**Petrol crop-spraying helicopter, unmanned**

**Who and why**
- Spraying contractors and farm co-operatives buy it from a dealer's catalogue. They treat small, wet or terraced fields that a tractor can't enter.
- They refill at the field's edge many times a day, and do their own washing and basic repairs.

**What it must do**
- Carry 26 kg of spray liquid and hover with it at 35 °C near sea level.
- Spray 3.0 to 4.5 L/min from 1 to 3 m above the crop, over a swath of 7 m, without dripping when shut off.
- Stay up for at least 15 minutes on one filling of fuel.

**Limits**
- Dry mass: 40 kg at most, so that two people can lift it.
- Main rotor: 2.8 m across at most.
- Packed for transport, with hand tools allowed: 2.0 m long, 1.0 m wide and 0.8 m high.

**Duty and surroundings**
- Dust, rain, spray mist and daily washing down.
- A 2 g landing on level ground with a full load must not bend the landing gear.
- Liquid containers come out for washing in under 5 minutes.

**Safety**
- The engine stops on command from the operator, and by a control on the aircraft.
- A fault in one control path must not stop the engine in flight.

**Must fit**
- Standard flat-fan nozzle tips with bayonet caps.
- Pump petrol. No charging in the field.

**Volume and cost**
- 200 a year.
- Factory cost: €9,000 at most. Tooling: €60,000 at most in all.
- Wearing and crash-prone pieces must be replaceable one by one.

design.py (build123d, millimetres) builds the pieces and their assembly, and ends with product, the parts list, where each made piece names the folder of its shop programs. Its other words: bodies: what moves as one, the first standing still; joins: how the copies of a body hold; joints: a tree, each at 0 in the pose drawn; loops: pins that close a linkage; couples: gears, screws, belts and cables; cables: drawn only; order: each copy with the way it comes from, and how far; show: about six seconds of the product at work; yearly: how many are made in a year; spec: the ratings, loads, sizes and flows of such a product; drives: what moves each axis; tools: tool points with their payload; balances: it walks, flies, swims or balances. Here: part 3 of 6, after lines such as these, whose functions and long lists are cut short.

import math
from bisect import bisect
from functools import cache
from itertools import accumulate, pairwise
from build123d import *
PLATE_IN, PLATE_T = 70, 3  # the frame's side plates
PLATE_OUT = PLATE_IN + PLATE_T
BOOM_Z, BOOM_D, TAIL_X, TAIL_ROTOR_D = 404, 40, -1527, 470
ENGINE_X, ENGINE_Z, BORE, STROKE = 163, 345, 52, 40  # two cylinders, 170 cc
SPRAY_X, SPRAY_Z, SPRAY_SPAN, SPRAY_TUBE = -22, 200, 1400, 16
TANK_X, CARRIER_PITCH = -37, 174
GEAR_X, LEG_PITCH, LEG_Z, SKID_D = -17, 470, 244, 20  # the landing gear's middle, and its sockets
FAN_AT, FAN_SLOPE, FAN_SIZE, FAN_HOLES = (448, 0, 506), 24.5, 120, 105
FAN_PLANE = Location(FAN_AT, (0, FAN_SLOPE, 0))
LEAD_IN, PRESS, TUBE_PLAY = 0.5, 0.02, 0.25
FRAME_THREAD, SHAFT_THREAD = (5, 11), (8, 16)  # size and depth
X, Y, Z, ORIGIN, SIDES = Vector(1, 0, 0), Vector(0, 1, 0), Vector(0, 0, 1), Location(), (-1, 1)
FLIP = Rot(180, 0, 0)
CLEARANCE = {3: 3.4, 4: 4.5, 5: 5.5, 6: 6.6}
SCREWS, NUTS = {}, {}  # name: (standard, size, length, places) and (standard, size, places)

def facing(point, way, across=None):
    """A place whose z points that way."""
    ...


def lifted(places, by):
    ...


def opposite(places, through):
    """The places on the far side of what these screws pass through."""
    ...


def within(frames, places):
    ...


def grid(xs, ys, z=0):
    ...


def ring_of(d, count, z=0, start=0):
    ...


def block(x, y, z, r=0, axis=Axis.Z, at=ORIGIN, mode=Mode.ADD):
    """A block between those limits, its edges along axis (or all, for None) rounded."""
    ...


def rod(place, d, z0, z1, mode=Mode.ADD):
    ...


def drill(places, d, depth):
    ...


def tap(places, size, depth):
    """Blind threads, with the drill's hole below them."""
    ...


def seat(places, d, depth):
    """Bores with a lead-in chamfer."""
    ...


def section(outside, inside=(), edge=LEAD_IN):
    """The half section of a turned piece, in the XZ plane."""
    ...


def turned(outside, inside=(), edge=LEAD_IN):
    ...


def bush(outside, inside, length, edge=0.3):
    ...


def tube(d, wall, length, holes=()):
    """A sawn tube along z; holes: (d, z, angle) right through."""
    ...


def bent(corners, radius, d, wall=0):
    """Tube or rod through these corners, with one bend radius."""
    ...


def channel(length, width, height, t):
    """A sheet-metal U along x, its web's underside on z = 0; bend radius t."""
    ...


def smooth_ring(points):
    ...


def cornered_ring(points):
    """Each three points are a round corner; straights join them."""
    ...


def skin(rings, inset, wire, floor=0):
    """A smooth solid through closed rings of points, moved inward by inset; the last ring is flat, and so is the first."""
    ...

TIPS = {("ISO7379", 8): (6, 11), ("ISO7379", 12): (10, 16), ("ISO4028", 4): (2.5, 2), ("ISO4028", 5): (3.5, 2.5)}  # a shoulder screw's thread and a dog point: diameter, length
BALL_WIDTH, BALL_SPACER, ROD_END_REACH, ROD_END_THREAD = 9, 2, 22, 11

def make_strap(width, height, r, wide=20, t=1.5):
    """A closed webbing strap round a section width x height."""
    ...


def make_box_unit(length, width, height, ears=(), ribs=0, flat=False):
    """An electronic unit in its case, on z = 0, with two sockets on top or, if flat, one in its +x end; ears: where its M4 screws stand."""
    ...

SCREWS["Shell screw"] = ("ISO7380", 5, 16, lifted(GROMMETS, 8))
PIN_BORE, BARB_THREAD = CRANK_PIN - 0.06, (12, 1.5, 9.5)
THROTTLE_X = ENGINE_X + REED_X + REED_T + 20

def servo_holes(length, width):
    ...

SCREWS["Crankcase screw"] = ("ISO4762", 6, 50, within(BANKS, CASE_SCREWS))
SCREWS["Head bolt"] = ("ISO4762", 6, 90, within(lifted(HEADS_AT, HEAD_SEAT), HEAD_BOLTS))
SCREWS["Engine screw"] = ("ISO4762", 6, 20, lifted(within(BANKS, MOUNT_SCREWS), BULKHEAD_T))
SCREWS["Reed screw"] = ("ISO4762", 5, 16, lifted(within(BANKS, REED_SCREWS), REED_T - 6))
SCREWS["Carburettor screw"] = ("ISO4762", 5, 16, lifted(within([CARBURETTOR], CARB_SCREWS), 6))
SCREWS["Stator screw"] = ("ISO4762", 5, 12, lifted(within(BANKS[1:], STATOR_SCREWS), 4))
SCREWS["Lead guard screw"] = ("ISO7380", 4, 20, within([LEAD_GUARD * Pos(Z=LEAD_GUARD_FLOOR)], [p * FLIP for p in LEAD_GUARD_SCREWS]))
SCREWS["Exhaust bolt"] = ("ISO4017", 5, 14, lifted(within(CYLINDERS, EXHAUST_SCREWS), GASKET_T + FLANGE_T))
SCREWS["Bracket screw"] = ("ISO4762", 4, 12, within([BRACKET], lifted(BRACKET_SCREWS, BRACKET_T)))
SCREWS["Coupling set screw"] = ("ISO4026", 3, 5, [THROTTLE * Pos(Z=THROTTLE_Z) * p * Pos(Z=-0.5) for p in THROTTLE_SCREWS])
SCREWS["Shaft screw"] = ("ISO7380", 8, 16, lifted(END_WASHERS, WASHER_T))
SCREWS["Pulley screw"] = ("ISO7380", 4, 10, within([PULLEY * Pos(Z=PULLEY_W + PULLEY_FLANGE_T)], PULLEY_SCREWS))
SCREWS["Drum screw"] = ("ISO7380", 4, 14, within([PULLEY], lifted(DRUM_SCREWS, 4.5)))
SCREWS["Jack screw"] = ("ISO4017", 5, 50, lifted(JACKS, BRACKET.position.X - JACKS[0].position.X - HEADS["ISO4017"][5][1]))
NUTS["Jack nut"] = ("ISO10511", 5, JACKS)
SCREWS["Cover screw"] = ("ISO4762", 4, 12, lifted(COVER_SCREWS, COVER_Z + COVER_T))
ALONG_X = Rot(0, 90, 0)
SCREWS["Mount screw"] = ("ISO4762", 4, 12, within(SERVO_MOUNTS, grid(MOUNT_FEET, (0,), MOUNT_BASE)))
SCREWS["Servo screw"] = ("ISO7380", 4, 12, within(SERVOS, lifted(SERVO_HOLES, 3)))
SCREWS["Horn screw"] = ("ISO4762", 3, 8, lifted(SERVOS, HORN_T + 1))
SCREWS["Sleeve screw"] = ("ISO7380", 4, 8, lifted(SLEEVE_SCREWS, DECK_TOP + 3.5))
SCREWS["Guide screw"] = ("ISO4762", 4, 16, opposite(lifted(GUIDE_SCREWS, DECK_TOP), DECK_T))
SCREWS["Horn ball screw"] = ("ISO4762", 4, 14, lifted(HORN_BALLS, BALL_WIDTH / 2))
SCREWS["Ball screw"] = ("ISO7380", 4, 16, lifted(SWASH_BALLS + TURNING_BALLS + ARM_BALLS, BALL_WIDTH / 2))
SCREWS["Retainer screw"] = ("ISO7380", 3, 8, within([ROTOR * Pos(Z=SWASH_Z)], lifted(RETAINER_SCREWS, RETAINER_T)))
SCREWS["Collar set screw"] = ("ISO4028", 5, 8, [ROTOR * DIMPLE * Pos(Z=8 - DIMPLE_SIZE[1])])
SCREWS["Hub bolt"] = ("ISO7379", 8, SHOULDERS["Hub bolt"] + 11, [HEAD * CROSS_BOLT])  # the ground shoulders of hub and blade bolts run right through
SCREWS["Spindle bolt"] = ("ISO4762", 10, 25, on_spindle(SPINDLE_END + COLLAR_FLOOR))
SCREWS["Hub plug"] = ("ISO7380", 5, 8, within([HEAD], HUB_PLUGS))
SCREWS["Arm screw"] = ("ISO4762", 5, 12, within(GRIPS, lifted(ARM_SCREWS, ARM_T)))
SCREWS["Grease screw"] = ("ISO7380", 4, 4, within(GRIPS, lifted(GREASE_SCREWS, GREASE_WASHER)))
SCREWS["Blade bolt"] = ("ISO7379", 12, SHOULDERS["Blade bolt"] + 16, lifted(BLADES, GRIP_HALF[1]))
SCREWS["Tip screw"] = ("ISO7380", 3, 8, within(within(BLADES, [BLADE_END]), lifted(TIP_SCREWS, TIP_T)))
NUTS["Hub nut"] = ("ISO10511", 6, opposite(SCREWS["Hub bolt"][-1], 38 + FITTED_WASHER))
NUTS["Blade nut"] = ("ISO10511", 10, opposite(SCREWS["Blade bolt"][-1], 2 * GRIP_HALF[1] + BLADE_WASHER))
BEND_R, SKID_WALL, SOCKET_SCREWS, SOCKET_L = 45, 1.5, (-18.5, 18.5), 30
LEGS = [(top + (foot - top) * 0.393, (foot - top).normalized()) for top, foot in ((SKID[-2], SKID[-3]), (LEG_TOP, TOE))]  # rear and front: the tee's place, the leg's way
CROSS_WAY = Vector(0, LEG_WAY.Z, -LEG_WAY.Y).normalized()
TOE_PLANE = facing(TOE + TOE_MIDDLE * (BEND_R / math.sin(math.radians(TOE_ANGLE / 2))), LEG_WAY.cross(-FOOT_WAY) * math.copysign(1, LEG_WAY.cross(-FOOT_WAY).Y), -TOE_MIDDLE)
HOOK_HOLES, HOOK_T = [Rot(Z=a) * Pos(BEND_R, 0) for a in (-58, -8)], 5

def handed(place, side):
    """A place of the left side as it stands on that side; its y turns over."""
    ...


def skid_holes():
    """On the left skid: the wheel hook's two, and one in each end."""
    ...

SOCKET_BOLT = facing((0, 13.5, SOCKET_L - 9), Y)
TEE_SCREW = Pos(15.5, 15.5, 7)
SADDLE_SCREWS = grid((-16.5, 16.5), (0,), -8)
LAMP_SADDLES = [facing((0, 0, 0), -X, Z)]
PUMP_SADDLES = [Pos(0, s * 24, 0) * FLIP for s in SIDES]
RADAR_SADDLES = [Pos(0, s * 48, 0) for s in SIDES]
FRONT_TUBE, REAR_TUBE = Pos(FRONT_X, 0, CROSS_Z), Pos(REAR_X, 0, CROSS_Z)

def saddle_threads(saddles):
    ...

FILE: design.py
def make_radar():
    with BuildPart() as radar:
        block((-50, 50), (-62, 62), (-29, -10), 14)
        chamfer(radar.edges().group_by(Axis.Z)[0], 3)
        drill(saddle_threads(RADAR_SADDLES), 4, 9)
    return radar.part


GEAR = Pos(GEAR_X, 0)
SOCKET_XS = [GEAR_X + s * LEG_PITCH / 2 for s in SIDES]
SOCKETS = [facing((x, s * PLATE_OUT, LEG_Z), s * Y, -s * X) for s in SIDES for x in SOCKET_XS]
TEES = [GEAR * facing((tee.X, s * tee.Y, tee.Z), (leg := Vector(way.X, s * way.Y, way.Z)).cross(Vector(0, s * CROSS_WAY.Y, CROSS_WAY.Z)), leg) * turn
        for tee, way in LEGS for s in SIDES for turn in (ORIGIN, Rot(Y=180))]
HOOKS = [GEAR * handed(TOE_PLANE * Pos(Z=SKID_D / 2 + HOOK_T), -1) * FLIP, GEAR * TOE_PLANE * Pos(Z=SKID_D / 2)]
SADDLES = within([FRONT_TUBE], LAMP_SADDLES + PUMP_SADDLES) + within([REAR_TUBE], RADAR_SADDLES)
SCREWS["Socket screw"] = ("ISO4762", 5, 16, within(SOCKETS, grid(SOCKET_SCREWS, (0,), 4)))
SCREWS["Leg bolt"] = ("ISO4762", 4, 35, within(SOCKETS, [SOCKET_BOLT]))
SCREWS["Tee screw"] = ("ISO4762", 4, 14, within(TEES, [TEE_SCREW]))
SCREWS["Hook bolt"] = ("ISO4762", 4, 30, [GEAR * handed(p * Pos(Z=HOOK_T), s) for s in SIDES for p in skid_holes()[:2]])
SCREWS["Saddle screw"] = ("ISO4762", 4, 10, within(SADDLES, SADDLE_SCREWS))
NUTS["Leg nut"] = ("ISO10511", 4, opposite(SCREWS["Leg bolt"][-1], 27))
NUTS["Hook nut"] = ("ISO10511", 4, opposite(SCREWS["Hook bolt"][-1], SKID_D + HOOK_T))

# ---------------------------------------------------------------- chemical tanks and their cradles
TANK_WALL, TANK_FLOOR, TANK_TUB, TANK_TOP, TANK_EDGE = 3, 237, 260, 520, 12
# The left tank, 13 L: z, rear and front x, inner and outer y, and how far the rear face comes forward at its outer corner
TANK_ROWS = [(TANK_FLOOR, -178, 76, 108, 296, 28), (288, -178, 76, 108, 296, 28), (312, -178, 76, 81, 296, 28), (346, -178, 76, 81, 296, 28), (376, -178, 76, 81, 310, 28),
             (418, -178, 76, 81, 310, 28), (430, -178, 90, 81, 310, 20), (464, -178, 90, 81, 310, 20), (484, -136, 78, 128, 307, 3), (TANK_TOP, -136, 78, 174, 304, 3)]
TANK_CORNER, TANK_BEVEL, REAR_BEVEL, PORT_HOLE = 20, 40, 25, 12
LID, NECK, NECK_BORE = Pos(-34, 240, TANK_TOP), (104, 17), 90
HANDLE_Y, HANDLE_Z, HANDLE_TOP, HANDLE_D = 218, 500, 589, 14
HANDLE_BOLTS = [facing((x, HANDLE_Y, HANDLE_Z), s * X) for s, x in zip(SIDES, TANK_ROWS[-1][1:3])]
RAIL_Z, RAIL_HOLES = 402, (95, 150, 173)
TANK_LOCKS = [facing((x, PLATE_OUT + RAIL_HOLES[1], RAIL_Z), s * X) for s, x in zip(SIDES, TANK_ROWS[0][1:3])]  # a screw through each rail holds the tank down and in
TANK_BOSSES = HANDLE_BOLTS + TANK_LOCKS
GAUGE = facing((TANK_ROWS[0][2], 200, 326), X, Z)
GAUGE_PORTS = grid((-55, 55), (0,))
OUTLET = Pos(-62, 172, TANK_FLOOR) * FLIP * Rot(Z=21)


def tank_rings():
    def limits(z):
        k = min(max(bisect([r[0] for r in TANK_ROWS], z), 1), len(TANK_ROWS) - 1)
        a, b = TANK_ROWS[k - 1], TANK_ROWS[k]
        return [u + (v - u) * (z - a[0]) / (b[0] - a[0]) for u, v in zip(a[1:], b[1:])]

    turns = [math.radians(a) for a in (71, 52, 34, 18, 4)]
    shoulder = [(TANK_TOP - TANK_EDGE * (math.cos(turns[-1]) - math.cos(a)), TANK_EDGE * (1 - math.sin(a))) for a in turns]
    levels = [(TANK_TUB + (TANK_TOP - TANK_TUB - TANK_EDGE) * k / 46, 0) for k in range(47)] + shoulder
    rings = []
    for z, edge in levels:
        x0, x1, y0, y1, rear = (sum(column) / 5 for column in zip(*(limits(z + dz) for dz in (-6, -3, 0, 3, 6))))
        r = TANK_CORNER
        centres = [(x0 + r, y0 + r, 180, 270), (x1 - r, y0 + r, 270, 360), (x1 - r, y1 - r - TANK_BEVEL + 12, 0, 45), (x1 - r - TANK_BEVEL + 12, y1 - r, 45, 90),
                   (x0 + rear + r, y1 - r, 90, 180 - REAR_BEVEL), (x0 + r, y1 - r - rear / math.tan(math.radians(REAR_BEVEL)), 180 - REAR_BEVEL, 180)]
        rings.append([Vector(x, y, z) + Vector(r - edge, 0).rotate(Axis.Z, a) for x, y, a0, a1 in centres for a in (a0, (a0 + a1) / 2, a1)])
    return rings


@cache
def tank_form(inset):
    with BuildPart() as form:
        add(skin(tank_rings(), inset, cornered_ring))
        extrude(form.faces().sort_by(Axis.Z)[0], TANK_TUB - TANK_FLOOR - inset, dir=-Z)
        fillet(form.faces().sort_by(Axis.Z)[0].edges(), TANK_EDGE - inset)
    return form.part


@cache
def make_tank_left():
    with BuildPart() as tank:
        add(tank_form(0))
        add(tank_form(TANK_WALL), mode=Mode.SUBTRACT)
        drill([LID], NECK_BORE, TANK_WALL + 1)
        drill(lifted(TANK_BOSSES + within([GAUGE], GAUGE_PORTS), 2), PORT_HOLE, 8)
        drill([OUTLET], 16, TANK_WALL + 1)
    return tank.part


def make_tank_right():
    return mirror(make_tank_left(), Plane.XZ)


def make_filler_neck():
    return bush(NECK[0], NECK_BORE, NECK[1])


def make_lid():
    with BuildPart() as lid:
        revolve(section([(128, 3, 24)], [(NECK[0], 3, NECK[1])], 0), Axis.Z)
        fillet(lid.edges().group_by(Axis.Z)[-1], 6)
        drill(ring_of(131, 24, 17), 6, 14)
        drill([Pos(Z=24)], 2, 8)
    return lid.part


HANDLE_HALF = (TANK_ROWS[-1][2] - TANK_ROWS[-1][1]) / 2 + 1.5 + HANDLE_D / 2
HANDLE = [(-HANDLE_HALF, 0, -9), (-HANDLE_HALF, 0, HANDLE_TOP - HANDLE_Z), (HANDLE_HALF, 0, HANDLE_TOP - HANDLE_Z), (HANDLE_HALF, 0, -9)]
HANDLE_R, HANDLE_WALL = 38, 2


def make_handle():
    with BuildPart() as handle:
        add(bent(HANDLE, HANDLE_R, HANDLE_D, HANDLE_WALL))
        drill([facing((HANDLE_HALF + HANDLE_D, 0, 0), X)], CLEARANCE[5], 2 * (HANDLE_HALF + HANDLE_D))
    return handle.part

BOSS_INSERT = (8, -11, 1.5)


def make_tank_boss():
    """Blind, and spin-welded all round by its spigot and its flange, so that nothing opens into the tank"""
    return turned([(PORT_HOLE, -13, 0), (18, 0, BOSS_INSERT[2])], [BOSS_INSERT], 0.3)


def make_boss_insert():
    """Knurled and moulded into the boss; the rail or the handle bears on its face."""
    return turned([BOSS_INSERT], [(5, -9.5, BOSS_INSERT[2])], 0.3)


def make_gauge():
    with BuildPart() as gauge:
        block((-66, 66), (-13, 13), (1.5, 4), 10)
        block((32, 66), (-21, 21), (1.5, 6), 4)
        rod(facing((0, 0, 8.2), X), 13, -62, 62)
        add([turned([(9, -8, -4.5), (8, -4.5, 4)]).moved(port) for port in GAUGE_PORTS])
        drill([facing((60, 0, 8.2), X)], 9, 120)
        drill(lifted(GAUGE_PORTS, 7), 4, 16)
    return gauge.part


def make_tank_valve():
    """The self-closing half of a quick coupling; z points down."""
    with BuildPart() as valve:
        revolve(section([(16, -14, 0), (28, 0, 2)], [(8, -14, -4.5), (11, -4.5, -2.5), (10.1, -2.5, 2)], 0.4), Axis.Z)
        drill([facing((10, 0, -8), X)], 6, 20)
    return valve.part


def make_outlet():
    """The coupling's other half, which latches in the valve, with a push-in elbow."""
    with BuildPart() as outlet:
        revolve(section([(10.8, -4.4, -2.6), (10, -2.6, 2), (24, 2, 10), (14, 10, 38), (20, 38, 62), (13, 62, 78), (24, 78, 124)], [(8, -4.4, 112)], 1), Axis.Z)
        add(bush(23, 12, 36, 1).moved(facing((0, 0, 112), X)))
        drill([facing((36, 0, 112), X)], 12, 36)
    return outlet.part


CRADLE_T, CRADLE_YS, FLOOR_T, FLOOR_L, FLOOR_LIP = 3, (101, 300), 2, 150, 22
EARS, PADS, FLOOR_SCREWS = grid((-79, 79), (277,)), grid((-33, 33), (260,)), grid((-62, 62), (224,))
CARRIER_XS = [TANK_X + s * CARRIER_PITCH / 2 for s in SIDES]


def cradle_plate(carrier_hole, floor_hole):
    leg = CARRIER_PITCH / 2
    with BuildPart() as plate:
        with BuildSketch() as outline:
            half = [(0, 264), (26, 264), (33, 269), (42, 264), (62, 264), (74, 286), (85, 286), (leg + 13, SPRAY_Z - 13), (leg - 14, SPRAY_Z - 13), (52, 218), (44, 235), (0, 235)]
            Polygon(*half[1:-1], *((-x, z) for x, z in half[-2:0:-1]), align=None)
            fillet([v for v in outline.vertices() if v.Y < 200], 11)
            fillet([v for v in outline.vertices() if v.Y > 215], 4.5)
            for places, d in ((EARS + PADS, CLEARANCE[3]), (FLOOR_SCREWS, floor_hole), (grid((-leg, leg), (SPRAY_Z,)), carrier_hole), (grid((-70, 70), (252,)), 20), (grid((-77, 77), (226,)), 13)):
                with Locations(places):
                    Circle(d / 2, mode=Mode.SUBTRACT)
            with Locations(grid((-26, 26), (247,))):
                SlotOverall(38, 13, mode=Mode.SUBTRACT)
        extrude(amount=CRADLE_T)
    return plate.part


def make_inner_cradle_plate():
    return cradle_plate(SPRAY_TUBE + 0.3, CLEARANCE[4])


def make_outer_cradle_plate():
    """It comes off by two thumb screws; without its two lock screws the tank then slides out between the rails."""
    return cradle_plate(CLEARANCE[5], 7.4)


def make_floor_prop():
    """Behind the floor's outer lip; it stands on the carrier tubes, and stays when the outer plate comes off"""
    leg = CARRIER_PITCH / 2
    with BuildPart() as prop:
        with BuildSketch() as outline:
            half = [(leg + 5, 232), (leg + 13, SPRAY_Z - 13), (leg - 14, SPRAY_Z - 13), (54, 216)]
            Polygon(*half[::-1], *((-x, z) for x, z in half), align=None)
            fillet([v for v in outline.vertices() if v.Y < 200], 11)
            fillet([v for v in outline.vertices() if v.Y > 215], 4.5)
            for places, d in ((FLOOR_SCREWS, CLEARANCE[4]), (grid((-leg, leg), (SPRAY_Z,)), SPRAY_TUBE + 0.3)):
                with Locations(places):
                    Circle(d / 2, mode=Mode.SUBTRACT)
        extrude(amount=CRADLE_T)
    return prop.part


FLOOR_W = CRADLE_YS[1] - CRADLE_YS[0] - CRADLE_T
FLOOR_Y = (sum(CRADLE_YS) + CRADLE_T) / 2


def make_cradle_floor():
    """Drawn with its lips up; it is fitted turned over."""
    with BuildPart() as floor:
        add(channel(FLOOR_L, FLOOR_W, FLOOR_LIP, FLOOR_T))
        drill([facing((p.position.X, FLOOR_W / 2, TANK_FLOOR - p.position.Y), Y) for p in FLOOR_SCREWS], CLEARANCE[4], FLOOR_W)
        drill(grid((OUTLET.position.X - TANK_X,), [s * (FLOOR_Y - OUTLET.position.Y) for s in SIDES], FLOOR_T), 40, FLOOR_T)
    return floor.part


def make_bumper():
    return turned([(12, 0, 4.3)], [(3, 0, 3.6)], 0.8)


RAIL_W, RAIL_T, RAIL_L, RAIL_FOOT, RAIL_SCREWS = 14, 3, 183, 36, (17, 29)
RAIL_XS, RAIL_HOLE = (TANK_ROWS[0][1] - 1.5 - RAIL_T, TANK_ROWS[0][2] + 1.5), CLEARANCE[5]


def make_rail():
    """An angle: the foot lies along +x on z = 0, the rail rises along z."""
    with BuildPart() as rail:
        with BuildSketch(Plane.XZ) as profile:
            Polygon((0, 0), (RAIL_FOOT, 0), (RAIL_FOOT, RAIL_T), (RAIL_T, RAIL_T), (RAIL_T, RAIL_L), (0, RAIL_L), align=None)
            fillet([v for v in profile.vertices() if v.X + v.Y < 0.1], 2 * RAIL_T)
            fillet([v for v in profile.vertices() if abs(v.X - RAIL_T) + abs(v.Y - RAIL_T) < 0.1], RAIL_T)
        extrude(amount=RAIL_W / 2, both=True)
        drill(grid(RAIL_SCREWS, (0,), RAIL_T), CLEARANCE[4], RAIL_T)
        drill([facing((RAIL_T, 0, z), X) for z in RAIL_HOLES], RAIL_HOLE, RAIL_T)
    return rail.part


COLLAR_PINCH, COLLAR_FLANGE, COLLAR_EARS = facing((11.5, 4, 4), Y), 5, grid((0,), (-20, 20))


def make_collar(flanged=False):
    """Slit shaft collar for a 16 tube; the flanged ones are screwed to the side plates, so that no tube turns or rattles."""
    with BuildPart() as collar:
        add(bush(30, SPRAY_TUBE, 8, 0.5))
        if flanged:
            block((-11, 11), (-26, 26), (-COLLAR_FLANGE, 0), 8)
            drill([Pos(Z=8)], SPRAY_TUBE, 8 + COLLAR_FLANGE)
            drill(COLLAR_EARS, CLEARANCE[5], COLLAR_FLANGE)
        block((0, 20), (-0.6, 0.6), (-COLLAR_FLANGE, 8), mode=Mode.SUBTRACT)
        drill([COLLAR_PINCH * Pos(Z=10)], 5.8, 10)
        drill([COLLAR_PINCH], CLEARANCE[3], 4)
        drill([COLLAR_PINCH], 3, 16)
    return collar.part


def make_tube_insert():
    return turned([(SPRAY_TUBE - 3.2, -16, 0)], [(5, -16, 0)])


def cradle_at(y, side):
    """A cradle plate whose inner face lies that far out; its sketch's y is the height."""
    return facing((TANK_X, side * y, 0), side * Y, -side * X)


INNER_PLATES, OUTER_PLATES = ([cradle_at(y, s) for s in SIDES] for y in CRADLE_YS)
RAILS = [facing((x, s * PLATE_OUT, RAIL_Z), s * Y, X) for s in SIDES for x in RAIL_XS]
CARRIER_ENDS = [facing((x, s * CRADLE_YS[1], SPRAY_Z), s * Y) for s in SIDES for x in CARRIER_XS]
FLANGED_COLLARS = [facing((x, s * (PLATE_OUT + COLLAR_FLANGE), SPRAY_Z), s * Y, -Z) for s in SIDES for x in (*CARRIER_XS, SPRAY_X)]
COLLARS = [facing((x, s * (CRADLE_YS[0] - 8), SPRAY_Z), s * Y, -Z) for s in SIDES for x in CARRIER_XS]
SCREWS["Tank screw"] = ("ISO4762", 5, 12, [handed(p * Pos(Z=1.5 + RAIL_T), s) for s in SIDES for p in TANK_LOCKS])
SCREWS["Flange screw"] = ("ISO7380", 5, 10, within(FLANGED_COLLARS, COLLAR_EARS))
NUTS["Flange nut"] = ("CLINCH", 5, opposite(SCREWS["Flange screw"][-1], COLLAR_FLANGE + PLATE_T))
SCREWS["Handle screw"] = ("ISO4762", 5, 22, [handed(p * Pos(Z=1.5 + HANDLE_D), s) for s in SIDES for p in HANDLE_BOLTS])
SCREWS["Bumper screw"] = ("ISO7380", 3, 6, within(OUTER_PLATES, lifted(EARS + PADS, CRADLE_T)) + [p * FLIP for p in within(INNER_PLATES, EARS)])
SCREWS["Floor screw"] = ("ISO7380", 4, 12, [p * FLIP for p in within(INNER_PLATES, FLOOR_SCREWS)])
SCREWS["Floor peg"] = ("ISO4762", 4, 12, within(OUTER_PLATES, FLOOR_SCREWS))
SCREWS["Thumb screw"] = ("DIN653", 5, 16, lifted(CARRIER_ENDS, CRADLE_T))
SCREWS["Rail screw"] = ("ISO7380", 4, 12, within(RAILS, grid(RAIL_SCREWS, (0,), RAIL_T)))
SCREWS["Collar screw"] = ("ISO4762", 3, 10, within(FLANGED_COLLARS + COLLARS, [COLLAR_PINCH]))
NUTS["Floor nut"] = ("ISO10511", 4, opposite(SCREWS["Floor screw"][-1] + SCREWS["Floor peg"][-1], CRADLE_T + FLOOR_T))
NUTS["Rail nut"] = ("ISO10511", 4, opposite(SCREWS["Rail screw"][-1], RAIL_T + PLATE_T))

# ---------------------------------------------------------------- spray boom
JOINT_Y, JOINT_L, NOZZLE_YS, TEE_DROP, SPRAY_BORE = 236, 86, (128, 398), 25, SPRAY_TUBE + 0.2
BOOM_JOINT = ([(23, -JOINT_L / 2, JOINT_L / 2)], [(SPRAY_BORE, -JOINT_L / 2, JOINT_L / 2)])
JOINT_BOLTS, END_COVER_T = (-24, 28), 2
JOINT_HOLES = [facing((11.5, 0, z), X) for z in JOINT_BOLTS]
BLOCK_END, BLOCK_L, BLOCK_SLOT = SPRAY_SPAN / 2 - 18, 42, 18
ARM_L = BLOCK_END - BLOCK_L + BLOCK_SLOT - JOINT_Y - 4
BLOCK_SCREWS = grid((-17, 17), (-11.5, 11.5))
CARRIER_TUBE = (SPRAY_TUBE, 1.5, 2 * CRADLE_YS[1])  # tubes: diameter, wall, length and holes
SPRAY_CENTRE_TUBE = (SPRAY_TUBE, 1.5, 2 * JOINT_Y - 2, [(CLEARANCE[4], JOINT_Y - 1 + s * (JOINT_Y + JOINT_BOLTS[0]), 0) for s in SIDES])
SPRAY_ARM = (SPRAY_TUBE, 1.5, ARM_L, [(CLEARANCE[4], JOINT_BOLTS[1] - 1, 0)])


def make_carrier_tube():
    return tube(*CARRIER_TUBE)


def make_spray_centre_tube():
    return tube(*SPRAY_CENTRE_TUBE)


def make_spray_arm():
    return tube(*SPRAY_ARM)


def make_boom_joint():
    with BuildPart() as joint:
        revolve(section(*BOOM_JOINT), Axis.Z)
        drill(JOINT_HOLES, CLEARANCE[4], 23)
    return joint.part


TEE_PORTS = [*((facing((0, -TEE_DROP, s * 11), s * Z), 12) for s in SIDES), (facing((0, -TEE_DROP - 14, 0), -Y), 12.5)]
PORT_THREAD, TEE_SET_SCREW = 7.5, facing((0, 15, 0), Y)


def make_nozzle_tee():
    """Clamps on the boom, which runs along z; +y is up. The water passes along z below it."""
    with BuildPart() as tee:
        with BuildSketch() as outline:
            Circle(11.5)
            with Locations((0, -12)):
                RectangleRounded(15, 54, 2)
            fillet([v for v in outline.vertices() if abs(Vector(v).length - 11.5) < 0.01], 3.2)
        extrude(amount=11, both=True)
        seat([Pos(Z=11)], SPRAY_BORE, 22)
        drill([port for port, _ in TEE_PORTS], 8, PORT_THREAD)
        drill([TEE_PORTS[1][0]], 6.8, 22)
        drill([TEE_PORTS[2][0]], 6.8, TEE_PORTS[2][1])
        drill([TEE_SET_SCREW], 4, 8)
    return tee.part


def make_end_block():
    """+x points outboard, +z forward; the boom lies in its slot."""
    with BuildPart() as end:
        block((-BLOCK_L / 2, BLOCK_L / 2), (-15, 15), (-12, 7.7), 3)
        block((-BLOCK_L, BLOCK_SLOT - BLOCK_L / 2), (-SPRAY_BORE / 2, SPRAY_BORE / 2), (-8, 8), 3.1, mode=Mode.SUBTRACT)
        tap(lifted(BLOCK_SCREWS, 7.7), 3, 8)
        tap([facing((BLOCK_L / 2, 0, 0), X)], 8, 16)
        tap([facing((6, 0, -12), -Z)], 8, 9.5)
    return end.part


def make_end_cover():
    with BuildPart() as cover:
        block((-BLOCK_L / 2, BLOCK_L / 2), (-15, 15), (0, END_COVER_T), 3)
        drill(lifted(BLOCK_SCREWS, END_COVER_T), CLEARANCE[3], END_COVER_T)
    return cover.part


def make_push_fitting():
    with BuildPart() as fitting:
        revolve(section([(8, -6, 0), (12, 0, 14), (10, 14, 16), (13, 16, 18)], [(4, -6, 4), (8, 4, 18)]), Axis.Z)
        with BuildSketch():
            RegularPolygon(6.5, 6, major_radius=False)
        extrude(amount=4)
        drill([Pos(Z=4)], 4, 4)
    return fitting.part


def diaphragm_cap(place):
    add(turned([(20, 0, 14), (32, 14, 26), (20, 26, 31)], edge=3).moved(place))
    drill(within([place], ring_of(35, 6, 27)), 8, 14)


def make_nozzle_body():
    """Top inlet, with the anti-drip diaphragm at its side."""
    with BuildPart() as body:
        diaphragm_cap(facing((0, 0, -17), -X))
        revolve(section([(18, -44, -28), (23, -28, 0), (8, 0, 7)], [(4, -44, 7)]), Axis.Z)
    return body.part


def make_end_nozzle_body():
    """Side inlet on -x, the diaphragm on top."""
    with BuildPart() as body:
        diaphragm_cap(Pos(Z=-3))
        revolve(section([(18, -32, -13), (24, -13, 11)], [(4, -32, 0)]), Axis.Z)
        add(turned([(19, 0, 18), (8, 18, 25)]).moved(facing((0, 0, 0), -X)))
        drill([facing((-25, 0, 0), -X)], 4, 26)
    return body.part


def make_nozzle_cap():
    with BuildPart() as cap:
        revolve(section([(22, -18, -7), (29, -7, 8)], [(10, -18, -7), (4, -7, 0), (18, 0, 8)], 1), Axis.Z)
        for s in SIDES:
            block((-2, 2), (s * 10, s * 17), (-18, -3))
            block((s * 11, s * 16), (-6, 6), (1, 5), mode=Mode.SUBTRACT)
    return cap.part


def make_nozzle_tip():
    with BuildPart() as tip:
        revolve(section([(13, -22, -18), (10, -18, -7)], [(3, -20, -7)], 1), Axis.Z)
        block((-0.5, 0.5), (-7, 7), (-22, -19), mode=Mode.SUBTRACT)
    return tip.part


PUMP_AT, PUMP_FEET = Pos(130, 0, 214), grid((-30, 30), (-30, 30))
PUMP_OUTLET, SPRAY_PORTS = Pos(26, 0, -74) * FLIP, [facing((-24, s * 8, 13), -X) for s in SIDES]  # the flow meter's two barbs, one to each half of the boom
FLOW_METER = PUMP_AT * PUMP_OUTLET


def make_spray_pump():
    with BuildPart() as pump:
        block((-37, 37), (-37, 37), (-9, 0), 6)
        add(turned([(52, -50, 10), (62, 10, 42)], edge=3).moved(facing((0, 0, -39), X)))
        block((-20, 30), (-14, 14), (-20, -8))
        rod(facing((26, 0, -39), Y), 15, -44, 44)
        rod(PUMP_OUTLET, 18, -10, 0)
        drill([PUMP_OUTLET], BARB_THREAD[0], 9)
        drill(PUMP_FEET, 4, 9)
    return pump.part


def make_flow_meter():
    with BuildPart() as meter:
        block((-13, 13), (-15, 15), (0, 22), 4)
        rod(ORIGIN, BARB_THREAD[0], -8, 0)
        for port in SPRAY_PORTS:
            rod(port, 6, -12, 0)
    return meter.part


def make_strainer():
    return turned([(22, -32, -12), (19, -12, 12), (22, 12, 32)], [(12, -32, 32)], 1.5)


SPRAY = Pos(SPRAY_X, 0, SPRAY_Z)
BOOM_JOINTS = [SPRAY * facing((0, s * JOINT_Y, 0), s * Y, -Z) for s in SIDES]
NOZZLE_TEES = [SPRAY * facing((0, s * y, 0), Y, -X) for s in SIDES for y in NOZZLE_YS]
END_BLOCKS = [SPRAY * facing((0, s * (BLOCK_END - BLOCK_L / 2), 0), X, s * Y) for s in SIDES]
NOZZLES = [Pos(tee.position - Z * (TEE_DROP + 14)) for tee in NOZZLE_TEES]
END_NOZZLES = [SPRAY * Pos(0, s * SPRAY_SPAN / 2) * Rot(Z=90 * s) for s in SIDES]
NOZZLE_CAPS = [Pos(p.position - Z * 44) for p in NOZZLES] + [Pos(p.position - Z * 32) for p in END_NOZZLES]
FITTINGS = within(NOZZLE_TEES, [port for port, _ in TEE_PORTS[:2]]) + within(END_BLOCKS, [facing((6, 0, -12), -Z)])
ELBOWS = [handed(OUTLET, s) * facing((0, 0, 112), X) for s in SIDES]
STRAINERS = lifted(ELBOWS, 150)
SCREWS["Joint bolt"] = ("ISO7380", 4, 30, within(BOOM_JOINTS, JOINT_HOLES))
SCREWS["Tee set screw"] = ("ISO4026", 4, 8, within(NOZZLE_TEES, [facing((0, SPRAY_TUBE / 2 + 8, 0), Y)]))
SCREWS["Block screw"] = ("ISO4762", 3, 8, within(END_BLOCKS, lifted(BLOCK_SCREWS, 10)))
NUTS["Joint nut"] = ("ISO10511", 4, opposite(SCREWS["Joint bolt"][-1], 23))

# ---------------------------------------------------------------- tail; a place on the boom has its z forward and its y up
BOOM_WALL, BOOM_ROOT, BOOM_SPLIT, BOOM_END = 1.5, -204, -996, TAIL_X + 34
SOCKET_AT, SADDLE_T, SADDLE_LOW, CAP_SCREWS = (-216, -386), 14, 30, (-27, 27)
COUPLING_X, COUPLING_L, COUPLING_BOLTS = -996, 88, (16, -16)
STRUT_CLAMP_X, COMPASS_X, CLIP_XS, CLAMP_W, LUG_DROP = -944, -832, (-663, -853, -1142, -1299, -1372), 12, 29
STRUT_FOOT, STRUT_D = (-382, 310), 10
GUARD_D, GUARD_WALL, GUARD_R, EYE_DROP = 10, 2, 20, 28
GUARD = [(0, 0, -10), (0, 0, -249), (48, 0, -249), (171, 0, -EYE_DROP), (238, 0, -EYE_DROP)]
TAIL, LATCH_DROP, SLIT = Pos(TAIL_X, 0, BOOM_Z), 36, (3.2, -14)
SADDLE_THREADS = [facing((s * PLATE_IN, y, 0), s * X) for s in SIDES for y in (-7, -23)] + [facing((x, -0.5, 0), Y) for x in CAP_SCREWS]
CAP_HOLES, COUPLING_HOLES = [facing((x, 25, 0), Y) for x in CAP_SCREWS], [facing((0, 23, z), Y) for z in COUPLING_BOLTS]


def on_boom(x):
    return facing((x, 0, BOOM_Z), X, Y)


def make_boom_saddle():
    with BuildPart() as saddle:
        block((-PLATE_IN, PLATE_IN), (-SADDLE_LOW, -0.5), (-SADDLE_T / 2, SADDLE_T / 2))
        drill([Pos(Z=SADDLE_T / 2)], BOOM_D, SADDLE_T)
        drill(grid((-43, 43), (-17,), SADDLE_T / 2), 16, SADDLE_T)
        tap(SADDLE_THREADS, *FRAME_THREAD)
    return saddle.part


def make_boom_cap():
    with BuildPart() as cap:
        block((-34, 34), (0.5, 25), (-SADDLE_T / 2, SADDLE_T / 2))
        drill([Pos(Z=SADDLE_T / 2)], BOOM_D, SADDLE_T)
        drill(CAP_HOLES, CLEARANCE[5], 25)
    return cap.part


BOOM_SLEEVE = ([(46, -COUPLING_L / 2, 26), (51, 26, 34), (46, 34, COUPLING_L / 2)], [(BOOM_D + TUBE_PLAY, -COUPLING_L / 2, COUPLING_L / 2)])


def make_boom_sleeve():
    with BuildPart() as sleeve:
        revolve(section(*BOOM_SLEEVE), Axis.Z)
        drill(COUPLING_HOLES, CLEARANCE[5], 46)
        block((18, 30), (-SLIT[0] / 2, SLIT[0] / 2), (-COUPLING_L, SLIT[1]), 1.5, Axis.X, mode=Mode.SUBTRACT)
    return sleeve.part


def make_boom_clamp(bore=BOOM_D, square=False):
    """A slit ring with its lug below and a flat on top."""
    r = bore / 2 + 4
    drop = LATCH_DROP if square else LUG_DROP
    with BuildPart() as clamp:
        with BuildSketch() as outline:
            RectangleRounded(2 * r, 2 * r + 4, 7) if square else Circle(r)
            with Locations((0, (r + 1 - drop - 5) / 2)):
                Rectangle(16, r + 1 + drop + 5)
            fillet([v for v in outline.vertices() if abs(abs(v.X) - 8) < 0.01 and -drop < v.Y < 0], 2.1)
            with Locations((0, -drop)):
                Rectangle(SLIT[0], 30, mode=Mode.SUBTRACT)
        extrude(amount=CLAMP_W / 2, both=True)
        drill([Pos(Z=CLAMP_W / 2)], bore + 0.04, CLAMP_W)
        drill([facing((8, -drop, 0), X)], CLEARANCE[4], 16)
    return clamp.part


CORNER_SCREWS, CLAMP_THREAD = [facing((s * (BOOM_SLEEVE[0][0][0] / 2 + 4), y, 0), s * X) for s in SIDES for y in (-19, 19)], (3, 7)


def make_sleeve_clamp():
    with BuildPart() as clamp:
        add(make_boom_clamp(BOOM_SLEEVE[0][0][0], True))
        tap(CORNER_SCREWS, *CLAMP_THREAD)
    return clamp.part


def make_boom_clip():
    with BuildPart() as clip:
        with BuildSketch():
            Circle(BOOM_D / 2 + 2.5)
            with Locations((0, -EYE_DROP)):
                Circle(GUARD_D / 2 + 3)
                Circle(GUARD_D / 2, mode=Mode.SUBTRACT)
            Circle(BOOM_D / 2, mode=Mode.SUBTRACT)
        extrude(amount=5, both=True)
    return clip.part


PADDLE, SPIGOT_L, MOTOR_SCREWS, MOUNT_BOLT_X = 7, 28, ring_of(30, 4, 0, 45), 50
SPIGOT_X = BOOM_END - TAIL_X
TAIL_MOUNT = ([(44, -22, SPIGOT_X), (BOOM_D - 2 * BOOM_WALL - 0.04, SPIGOT_X, SPIGOT_X + SPIGOT_L)], [(24, 20, SPIGOT_X + SPIGOT_L)])
MOTOR_FACE = facing((0, -PADDLE, 0), -Y, X)
GUARD_SCREW, GUARD_HOLE = facing((-GUARD_D / 2, 0, -17.5), -X), 2.55  # on the guard's rear; a dog point locks it in the mount


def make_tail_mount():
    with BuildPart() as mount:
        add(turned(*TAIL_MOUNT).moved(ALONG_X))
        for s in SIDES:
            block((-30, SPIGOT_X - 4), (s * PADDLE, s * 30), (-30, 30), mode=Mode.SUBTRACT)
        drill(within([MOTOR_FACE], MOTOR_SCREWS), CLEARANCE[4], 2 * PADDLE)
        drill([MOTOR_FACE], 12, 2 * PADDLE)
        drill([Pos(Z=-30) * FLIP], GUARD_D + 0.1, 30 + GUARD[0][2])
        drill([Pos(MOUNT_BOLT_X, 0, 20)], CLEARANCE[4], 40)
        drill(lifted([GUARD_SCREW], 17.5), 4, 20)
    return mount.part


def make_tail_stator():
    with BuildPart() as stator:
        revolve(section([(57, 0, 8), (48, 8, 27)], [(8.05, 0, 27)], 1), Axis.Z)
        drill([p * FLIP for p in MOTOR_SCREWS], 4, 8)
    return stator.part


PROP_Z, PROP_T, PROP_SCREWS = 35, 7, grid((-8, 8), (0,))


def make_tail_bell():
    with BuildPart() as bell:
        revolve(section([(58, 8.5, 32), (44, 32, 33.5), (28, 33.5, PROP_Z), (5.95, PROP_Z, PROP_Z + 5)], [(49, 8.5, 27.5)], 1.5), Axis.Z)
        rod(ORIGIN, 8, 1, 28)
        drill(lifted(PROP_SCREWS, PROP_Z), 3, 7)
    return bell.part


PROP_ROWS = [(15, 20, 5.4, 2), (40, 30, 4.6, 14), (70, 42, 3.9, 17), (105, 46, 3.3, 14), (145, 41, 2.6, 10), (180, 33, 2.1, 8), (210, 24, 1.6, 7), (TAIL_ROTOR_D / 2, 9, 1, 7)]  # radius, chord, thickness, angle


def make_propeller():
    rows = [(s * r, chord, thick, s * angle) for s in SIDES for r, chord, thick, angle in PROP_ROWS[::s]]
    oval = lambda chord, thick: [Vector(0, chord / 2 * math.cos(k * math.pi / 6), thick / 2 * math.sin(k * math.pi / 6)) for k in range(12)]
    sections = [smooth_ring([p.rotate(Axis.X, angle) + Vector(x, 0, PROP_T / 2) for p in oval(chord, thick)]) for x, chord, thick, angle in rows]
    with BuildPart() as propeller:
        add(Solid.make_loft(sections, ruled=True))
        rod(ORIGIN, 27, 0, PROP_T)
        drill([Pos(Z=PROP_T + 1)], 6, PROP_T + 2)
        drill(lifted(PROP_SCREWS, PROP_T + 1), CLEARANCE[3], PROP_T + 2)
    return propeller.part


def make_tail_lamp():
    """About the bolt of its stirrup; it shines forward."""
    with BuildPart() as lamp:
        for s in SIDES:
            block((-6, 6), (s * 8, s * 10), (-24, 4), 3, Axis.Y)
        block((-4, 32), (-27, 27), (-76, -20), 10, Axis.X)
        with BuildSketch(Plane.YZ.offset(32)):  # the visor, whose cheeks run out toward the bottom
            with Locations((0, -48)):
                RectangleRounded(54, 56, 10)
                RectangleRounded(49, 51, 7.5, mode=Mode.SUBTRACT)
        extrude(amount=14)
        split(bisect_by=Plane((46, 0, -20), z_dir=X.rotate(Axis.Y, 11)), keep=Keep.BOTTOM)
        add(turned([(38, -24, -3)], edge=3).moved(facing((0, 0, -48), X)))
        block((28, 32), (-19, 19), (-70, -26), 6, Axis.X, mode=Mode.SUBTRACT)
        drill([facing((0, 10, 0), Y)], CLEARANCE[4], 20)
    return lamp.part


def make_tail_lens():
    with BuildPart() as lens:
        block((28, 30), (-18.9, 18.9), (-69.9, -26.1), 6, Axis.X)
        for y in (-11.5, 0, 11.5):
            for z in (-61, -48, -35):
                add(Solid.make_cone(5, 2.5, 2).moved(facing((30, y, z), X)))
    return lens.part


COMPASS = (62, 40, 17)


def make_compass():
    """With the seam of its lid, and the gland of its lead in the front end."""
    long, wide, high = COMPASS
    with BuildPart() as compass:
        block((-long / 2, long / 2), (-wide / 2, wide / 2), (0, high), 5)
        fillet(compass.edges().group_by(Axis.Z)[-1], 3)
        add(make_strap(long - 1, wide - 1, 4.5, 0.8).moved(Pos(Z=3)), mode=Mode.SUBTRACT)
        add(turned([(12, 0, 3), (9, 3, 9)], edge=1).moved(facing((long / 2 - 0.5, 0, high / 2 + 1), X)))
    return compass.part


STRUT_BOLT = Pos(STRUT_CLAMP_X, 0, BOOM_Z - LUG_DROP)
STRUT_BALLS = [(STRUT_BOLT * facing((0, s * (10 + BALL_WIDTH / 2), 0), s * Y), facing((STRUT_FOOT[0], s * (PLATE_OUT + BALL_WIDTH / 2 + BALL_SPACER), STRUT_FOOT[1]), s * Y)) for s in SIDES]
STRUT_L = round((STRUT_BALLS[0][0].position - STRUT_BALLS[0][1].position).length) - 26
BOOM_STRUT = (STRUT_D, 1, STRUT_L)
FRONT_BOOM = (BOOM_D, BOOM_WALL, BOOM_ROOT - BOOM_SPLIT - 0.5, [(CLEARANCE[5], COUPLING_BOLTS[0] - 0.5, 90)])
REAR_BOOM = (BOOM_D, BOOM_WALL, BOOM_SPLIT - BOOM_END - 0.5, [(CLEARANCE[5], BOOM_SPLIT - BOOM_END + COUPLING_BOLTS[1], 90), (CLEARANCE[4], MOUNT_BOLT_X - SPIGOT_X, 90)])


def make_front_boom():
    return tube(*FRONT_BOOM)


def make_rear_boom():
    return tube(*REAR_BOOM)


def make_boom_strut():
    return tube(*BOOM_STRUT)


def make_tail_guard():
    with BuildPart() as guard:
        add(bent(GUARD, GUARD_R, GUARD_D, GUARD_WALL))
        drill(lifted([GUARD_SCREW], 1), GUARD_HOLE, 4)
    return guard.part


TAIL_MOTOR = TAIL * MOTOR_FACE
TAIL_ROTOR = TAIL_MOTOR * Rot(Z=-35)
LATCH = on_boom(COUPLING_X - COUPLING_L / 2 + CLAMP_W / 2 + 1)
CLIPS = [on_boom(x) * Rot(Z=-45 * (x == CLIP_XS[-1])) for x in CLIP_XS]
BOOM_PLUG = facing((COUPLING_X, -9, BOOM_Z), -X, Y)  # in the tail motor's leads, beside the sleeve's bolts
SCREWS["Cap screw"] = ("ISO4762", 5, 35, within([on_boom(x) for x in SOCKET_AT], CAP_HOLES))
SCREWS["Sleeve bolt"] = ("ISO7380", 5, 60, [on_boom(COUPLING_X) * COUPLING_HOLES[1]])
SCREWS["Boom bolt"] = ("ISO7380", 5, 55, [on_boom(COUPLING_X) * COUPLING_HOLES[0]])
SCREWS["Pinch screw"] = ("ISO4762", 4, 22, [on_boom(COMPASS_X) * facing((-8, -LUG_DROP, 0), -X), LATCH * facing((-8, -LATCH_DROP, 0), -X)])
SCREWS["Corner screw"] = ("ISO7380", 3, 6, within([LATCH], CORNER_SCREWS))
SCREWS["Strut bolt"] = ("ISO4762", 4, 45, lifted([STRUT_BALLS[0][0]], BALL_WIDTH / 2))
SCREWS["Strut screw"] = ("ISO4762", 4, 20, lifted([pair[1] for pair in STRUT_BALLS], BALL_WIDTH / 2))
SCREWS["Tail bolt"] = ("ISO7380", 4, 45, [TAIL * Pos(MOUNT_BOLT_X, 0, BOOM_D / 2)])
SCREWS["Guard screw"] = ("ISO4028", 4, 8, [TAIL * GUARD_SCREW * Pos(Z=8 - TIPS["ISO4028", 4][1])])
SCREWS["Motor screw"] = ("ISO4762", 4, 20, opposite(within([TAIL_MOTOR], MOTOR_SCREWS), 2 * PADDLE))
SCREWS["Propeller screw"] = ("ISO4762", 3, 12, within([TAIL_ROTOR], lifted(PROP_SCREWS, PROP_Z + PROP_T)))
NUTS["Sleeve nut"] = ("DIN467", 5, opposite(SCREWS["Sleeve bolt"][-1], 46))
NUTS["Boom nut"] = ("ISO10511", 5, opposite(SCREWS["Boom bolt"][-1], 46))
NUTS["Pinch nut"] = ("ISO10511", 4, opposite(SCREWS["Pinch screw"][-1], 16))
NUTS["Strut nut"] = ("ISO10511", 4, opposite(SCREWS["Strut bolt"][-1], 20 + 2 * BALL_WIDTH) + opposite(SCREWS["Strut screw"][-1], BALL_WIDTH + BALL_SPACER + PLATE_T))
NUTS["Tail nut"] = ("ISO10511", 4, opposite(SCREWS["Tail bolt"][-1], BOOM_D))

# ---------------------------------------------------------------- cooling and intake
# The two fans press 0.18 m3/s through the core at 450 Pa: 114 W/K. On a day of 40 deg C the coolant stands at 88 in a full hover (5.5 kW) and at 101 at full power (7 kW); the cap opens at 122.
FAN_T, CORE = 38, (280, 64)
RETURN_Y, HOSE_D, HOSE_HOLE = 36, 18, 22  # the return hose runs through an eye on the airbox, between the exhausts and through the left side plate
HOSE_EYE, HOSE_GROMMET = facing((425, RETURN_Y, 300), (-X).rotate(Axis.Y, -30)), facing((262, PLATE_OUT, 238), Y)
FANS = [FAN_PLANE * Pos(s * FAN_SIZE / 2, 0) for s in SIDES]
FAN_SCREWS = grid((-FAN_HOLES / 2, FAN_HOLES / 2), (-FAN_HOLES / 2, FAN_HOLES / 2))
RADIATOR_SCREWS = [facing((x, s * PLATE_IN, -FAN_T - 18), s * Y) for s in SIDES for x in (-80, 75)]
RADIATOR_INLETS = [facing((-CORE[0] / 2, s * 44, -FAN_T - 18), -X) for s in SIDES]
RADIATOR_OUTLET = facing((CORE[0] / 2 - 14, RETURN_Y, -FAN_T - CORE[1] - 3), (-Z).rotate(Axis.Y, 30))
THERMO_PORT, OVERFLOW = facing((-CORE[0] / 2, 0, -FAN_T - 44), -X), facing((10 - CORE[0] / 2, 16, 3 - FAN_T), Y)


def radiator_fan_threads():
    return within([Pos(s * FAN_SIZE / 2, 0, -FAN_T) for s in SIDES], FAN_SCREWS)

def make_radiator():
    top, low = -FAN_T, -FAN_T - CORE[1]
    with BuildPart() as radiator:
        block((-CORE[0] / 2, CORE[0] / 2), (-60, 60), (low, top), 4, Axis.Y)
        for s in SIDES:
            block((-100, 90), (s * 60, s * PLATE_IN), (top - 28, top - 8))
        for k in range(-5, 6):
            block((-104, 104), (k * 8.4 - 3, k * 8.4 + 3), (low, top), mode=Mode.SUBTRACT)
        for port in (*RADIATOR_INLETS, RADIATOR_OUTLET):
            rod(port, 14, -8, 20)
        add(turned([(13, -1, 6), (18, 6, 14)]).moved(Pos(10 - CORE[0] / 2, 0, top)))  # pressure cap, at the highest point
        rod(OVERFLOW, 4, -12, 0)
        drill([THERMO_PORT], 8, 11)
        drill(RADIATOR_SCREWS, 5, 12)
        drill(radiator_fan_threads(), 4, 12)
    return radiator.part


BOTTLE_NIPPLE = facing((22, -33, 14), -Y)


def make_expansion_bottle(ears):
    with BuildPart() as bottle:
        block((-38, 38), (-25, 25), (0, 30), 6, None)
        rod(facing((-14, -25, 15), -Y), 20, -2, 9)
        rod(BOTTLE_NIPPLE, 4, -10, 0)
        for ear in ears:
            block((-14, 14), (-8, 8), (0, 3), 3, at=ear * Pos(-math.copysign(6, ear.position.X), 0))
        drill(lifted(ears, 3), CLEARANCE[4], 3)
    return bottle.part


def make_fan_frame():
    half = FAN_SIZE / 2 - 0.1
    with BuildPart() as frame:
        block((-half, half), (-half, half), (-FAN_T, 0), 5)
        drill([ORIGIN], 116, FAN_T)
        for place in ring_of(0, 2, 0, 45):
            block((-60, 60), (-2, 2), (-FAN_T, 2.5 - FAN_T), at=place)
        rod(ORIGIN, 50, -FAN_T, 2.5 - FAN_T)
        rod(ORIGIN, 42, -FAN_T, -6)
        drill(FAN_SCREWS, CLEARANCE[4], FAN_T)
    return frame.part


def make_fan_wheel():
    with BuildPart() as wheel:
        rod(ORIGIN, 52, 3.5 - FAN_T, -2)
        for place in ring_of(0, 7, -17):
            block((18, 54), (-18, 18), (-0.6, 0.6), 6, at=place * Rot(X=45))
        drill([Pos(Z=-5.95)], 42.1, FAN_T)
    return wheel.part


def make_fan_guard():
    with BuildPart() as guard:
        with BuildSketch(Plane.XY.offset(1.2)):
            for k in range(7):
                Circle(57 - 7.3 * k)
                Circle(55.2 - 7.3 * k, mode=Mode.SUBTRACT)
        extrude(amount=1.8)
        with BuildSketch():
            for angle in (45, 135):
                Rectangle(FAN_HOLES * math.sqrt(2), 2.4, rotation=angle)
            with Locations(FAN_SCREWS):
                Circle(4.2)
                Circle(2.25, mode=Mode.SUBTRACT)
        extrude(amount=1.6)
    return guard.part


FILTER = facing((480, 0, 264.5), (0.6, 0, -0.8), (0.8, 0, 0.6))
FILTER_SIZE, AIRBOX_WALL, AIRBOX_SCREWS = (75, 184, 11), 2.5, [(418, 298), (442, 298)]
FILTER_BAR = 4
FILTERS = [FILTER * Pos(0, s * (FILTER_SIZE[1] - 10 + FILTER_BAR) / 4) for s in SIDES]
RISER, INTAKE_END = (404, 446, 24, ENGINE_Z + 24), 384


def make_airbox():
    long, wide, deep = FILTER_SIZE
    corner = lambda x, z: ((p := (FILTER * Pos(x, 0, z)).position).X, p.Z)
    with BuildPart() as box:
        for wall, mode in ((0, Mode.ADD), (AIRBOX_WALL, Mode.SUBTRACT)):
            with BuildSketch(Plane.XZ):
                Polygon(corner(-long / 2, 0), corner(long / 2, 0), corner(long / 2, -deep), (RISER[0], 271), (RISER[0], 248), align=None)
                if wall:
                    offset(amount=-wall, kind=Kind.INTERSECTION)
            extrude(amount=wide / 2 - wall, both=True, mode=mode)
            block((RISER[0] + wall, RISER[1] - wall), (wall - RISER[2], RISER[2] - wall), (268, RISER[3] - wall), mode=mode)
            rod(facing((RISER[0] + 5, 0, ENGINE_Z), -X), 32 - 2 * wall, 0, RISER[0] + 5 - INTAKE_END, mode=mode)
            for s in SIDES if not wall else ():
                block((410, 450), (s * (PLATE_IN - 10), s * PLATE_IN), (270.5, 306))
        for inset, z, mode in ((2, (-8.5, -2), Mode.ADD), (5, (-6.5, 1), Mode.SUBTRACT), (8, (-9, 1), Mode.SUBTRACT)):  # the filter's seat and its ledge
            block((inset - long / 2, long / 2 - inset), (inset - wide / 2, wide / 2 - inset), z, at=FILTER, mode=mode)
        block((2 - long / 2, long / 2 - 2), (-FILTER_BAR / 2, FILTER_BAR / 2), (-8.5, 0), at=FILTER)
        block((3 - long / 2, long / 2 - 3), (-FILTER_BAR / 2 - 3, FILTER_BAR / 2 + 3), (-8.5, -6.5), at=FILTER)
        add(make_strap(long - 2, wide - 2, 0.5, 2, 2).moved(FILTER * Pos(Z=-5)))  # the bead round the filter's frame
        block((-9, 9), (RISER[2] - 1, RETURN_Y), (-4, 4), at=facing((HOSE_EYE.position.X, 0, HOSE_EYE.position.Z), HOSE_EYE.z_axis.direction, Y.cross(HOSE_EYE.z_axis.direction)))
        rod(HOSE_EYE, HOSE_D + 7, -4, 4)
        rod(HOSE_EYE, HOSE_D + 1, -4, 4, Mode.SUBTRACT)
        drill([facing((x, s * PLATE_IN, z), s * Y) for s in SIDES for x, z in AIRBOX_SCREWS], 6, 10)
    return box.part


def make_air_filter():
    """Its foam rim, 3 wide, is squeezed by 1 all round."""
    long, wide = FILTER_SIZE[0] - 8, (FILTER_SIZE[1] - FILTER_BAR) / 2 - 3
    with BuildPart() as element:
        with BuildSketch(Plane.YZ):
            Polygon((-wide / 2, -6.5), (wide / 2, -6.5), *((wide / 2 - wide * k / 24, -0.3 if k % 2 == 0 else -4.5) for k in range(25)), align=None)
        extrude(amount=long / 2, both=True)
    return element.part


SCREWS["Fan screw"] = ("ISO4762", 4, 50, within(FANS, lifted(FAN_SCREWS, 1.6)))

# ---------------------------------------------------------------- trays, fuel tank, battery and electronics
TRAY_T, TRAY_LIP, TRAY_SCREW_Z, CLINCH_HOLE = 2, 22, 13, 6.4
TRAYS = {  # from and to along x, height, and the x of its screws
    "Floor tray": (-205, 175, 214, (-190, -75, 20, 160)), "Avionics tray": (-385, -170, 440, (-370, -185)),
    "Power tray": (-365, -205, 290, (-350, -220)), "Ignition tray": (135, 215, 470, (150, 200)), "Nose tray": (220, 290, 424, (232, 278))}
FUEL_TANK, FUEL_WALL, FILLER = ((-195, 25), (-60, 60), (216, 330)), 2.5, Pos(-158, 0, 330)
FILLER_BORE, CLUNK = 25, facing((FILLER.position.X, 0, FUEL_TANK[2][0] + FUEL_WALL + 6), X)
FUEL_VENT, LEVEL_SENSOR = Pos(0, -12), Pos(-88, 20, FILLER.position.Z)
FUEL_OUTLET, FUEL_STRAPS = facing((25, -20, 240), X), (-115, -25)
BATTERY, BATTERY_AT = (CARRIER_PITCH + SPRAY_TUBE, 84, 46), Pos(TANK_X, 0, SPRAY_Z - SPRAY_TUBE / 2 - 46)
BATTERY_SOCKET, BOBBIN = facing((-55, -BATTERY[1] / 2, 22), -Y, X), 10
BATTERY_PLUG_SIZE, BOOM_PLUG_SIZE = (27, 15, 28), (21, 8, 30)  # wide, thick, long
BATTERY_PLUG = BATTERY_AT * BATTERY_SOCKET
THROTTLE_SERVO = (40, 20, 38, 6)
THROTTLE_SERVO_AT = Pos(THROTTLE_X, 0, TRAYS["Nose tray"][2] + TRAY_T - 7) * FLIP
UNITS = {  # its tray, where on it, its size, its screws and ribs
    "Flight controller": ("Avionics tray", Pos(-208, 0, BOBBIN), (66, 54, 22), grid((-22, 22), (-35, 35)), 0),
    "Power module": ("Avionics tray", Pos(-282, 0), (62, 50, 20), grid((0,), (-33, 33)), 0),
    "Receiver": ("Avionics tray", Pos(-352, 0), (52, 40, 14), grid((0,), (-28, 28)), 0),
    "Generator controller": ("Power tray", Pos(-243, 0), (64, 84, 32), grid((0,), (-50, 50)), 9),
    "Pump controller": ("Floor tray", Pos(76, 30), (34, 40, 14), grid((0,), (-28, 28)), 0),
    "Ignition box": ("Ignition tray", Pos(175, 0), (44, 64, 22), grid((0,), (-40, 40)), 0)}
FLAT_SIZE, FLAT_EARS, BOTTLE_EARS = (50, 68), grid((0,), (-42, 42)), grid((-46, 46), (0,))  # what is screwed to the outside of the side plates
CONTACTOR, TAIL_CONTROLLER = (facing((-330, s * PLATE_OUT, 366), s * Y, X) for s in SIDES)
CONTACTOR_H, TAIL_CONTROLLER_H, BOTTLE = 30, 22, facing((305, PLATE_OUT, 470), Y, X)
PLATE_EARS = within([CONTACTOR, TAIL_CONTROLLER], FLAT_EARS) + within([BOTTLE], BOTTLE_EARS)
BOARD_SIZE, BOARD_T, BOARD_HOLES, BOARD_LIFT = (80, 100), 1.6, grid((-35, 35), (-45, 45)), 6
BOARD = Pos(-322, 0, TRAYS["Power tray"][2] + TRAY_T + BOARD_LIFT)
BOARD_SOCKETS = {"supply": (-8, 40), "signals": (20, 32), "radio": (20, -28), "pump": (-22, 7), "lamps": (-22, -6), "ignition": (-22, -19), "switch": (-22, -32)}
SWITCH, FUELLING_VALVE = (facing((-229, s * PLATE_OUT, 370), s * Y, Z) for s in SIDES)
CABLE_HOLE, CABLE_WAYS = 20, {"Floor tray": grid((130,), (-49, 49)), "Avionics tray": grid((-245, -320), (-46, 46))}


def tray_at(name):
    x0, x1, z, _ = TRAYS[name]
    return Pos((x0 + x1) / 2, 0, z)


def unit_at(name):
    return Pos(Z=TRAYS[UNITS[name][0]][2] + TRAY_T) * UNITS[name][1]


def make_unit(name):
    _, _, size, ears, ribs = UNITS[name]
    return make_box_unit(*size, ears, ribs)


def make_bobbin():
    """On z = 0, its stud down."""
    return turned([(4, -10, 0), (10, 0, BOBBIN)], [(4, BOBBIN - 6, BOBBIN)], 0.4)


def tray_cutouts(name):
    """The holes and slots in a tray's web, about its middle."""
    with BuildSketch() as cutouts:
        flat = lambda places: [(p.position.X - tray_at(name).position.X, p.position.Y) for p in places]
        holes = [(CLEARANCE[4], within([unit_at(u)], ears)) for u, (tray, _, _, ears, _) in UNITS.items() if tray == name]
        if name == "Floor tray":
            holes += [(CLEARANCE[4], within([PUMP_AT], PUMP_FEET)), (56, grid((-160, -70), (0,)))]
            with Locations(flat(grid(FUEL_STRAPS, (-60.75, 60.75)))):
                SlotOverall(26, 3)
        if name == "Power tray":
            holes += [(4.2, within([BOARD], BOARD_HOLES))]
        if name in CABLE_WAYS:
            holes += [(CABLE_HOLE, CABLE_WAYS[name])]
        if name == "Nose tray":
            holes += [(CLEARANCE[3], within([THROTTLE_SERVO_AT], servo_holes(*THROTTLE_SERVO[:2])))]
            with Locations(flat([THROTTLE_SERVO_AT * Pos(10, 0)])):
                Rectangle(THROTTLE_SERVO[0] + 1, THROTTLE_SERVO[1] + 1)
        for d, places in holes:
            with Locations(flat(places)):
                Circle(d / 2)
    return cutouts.sketch
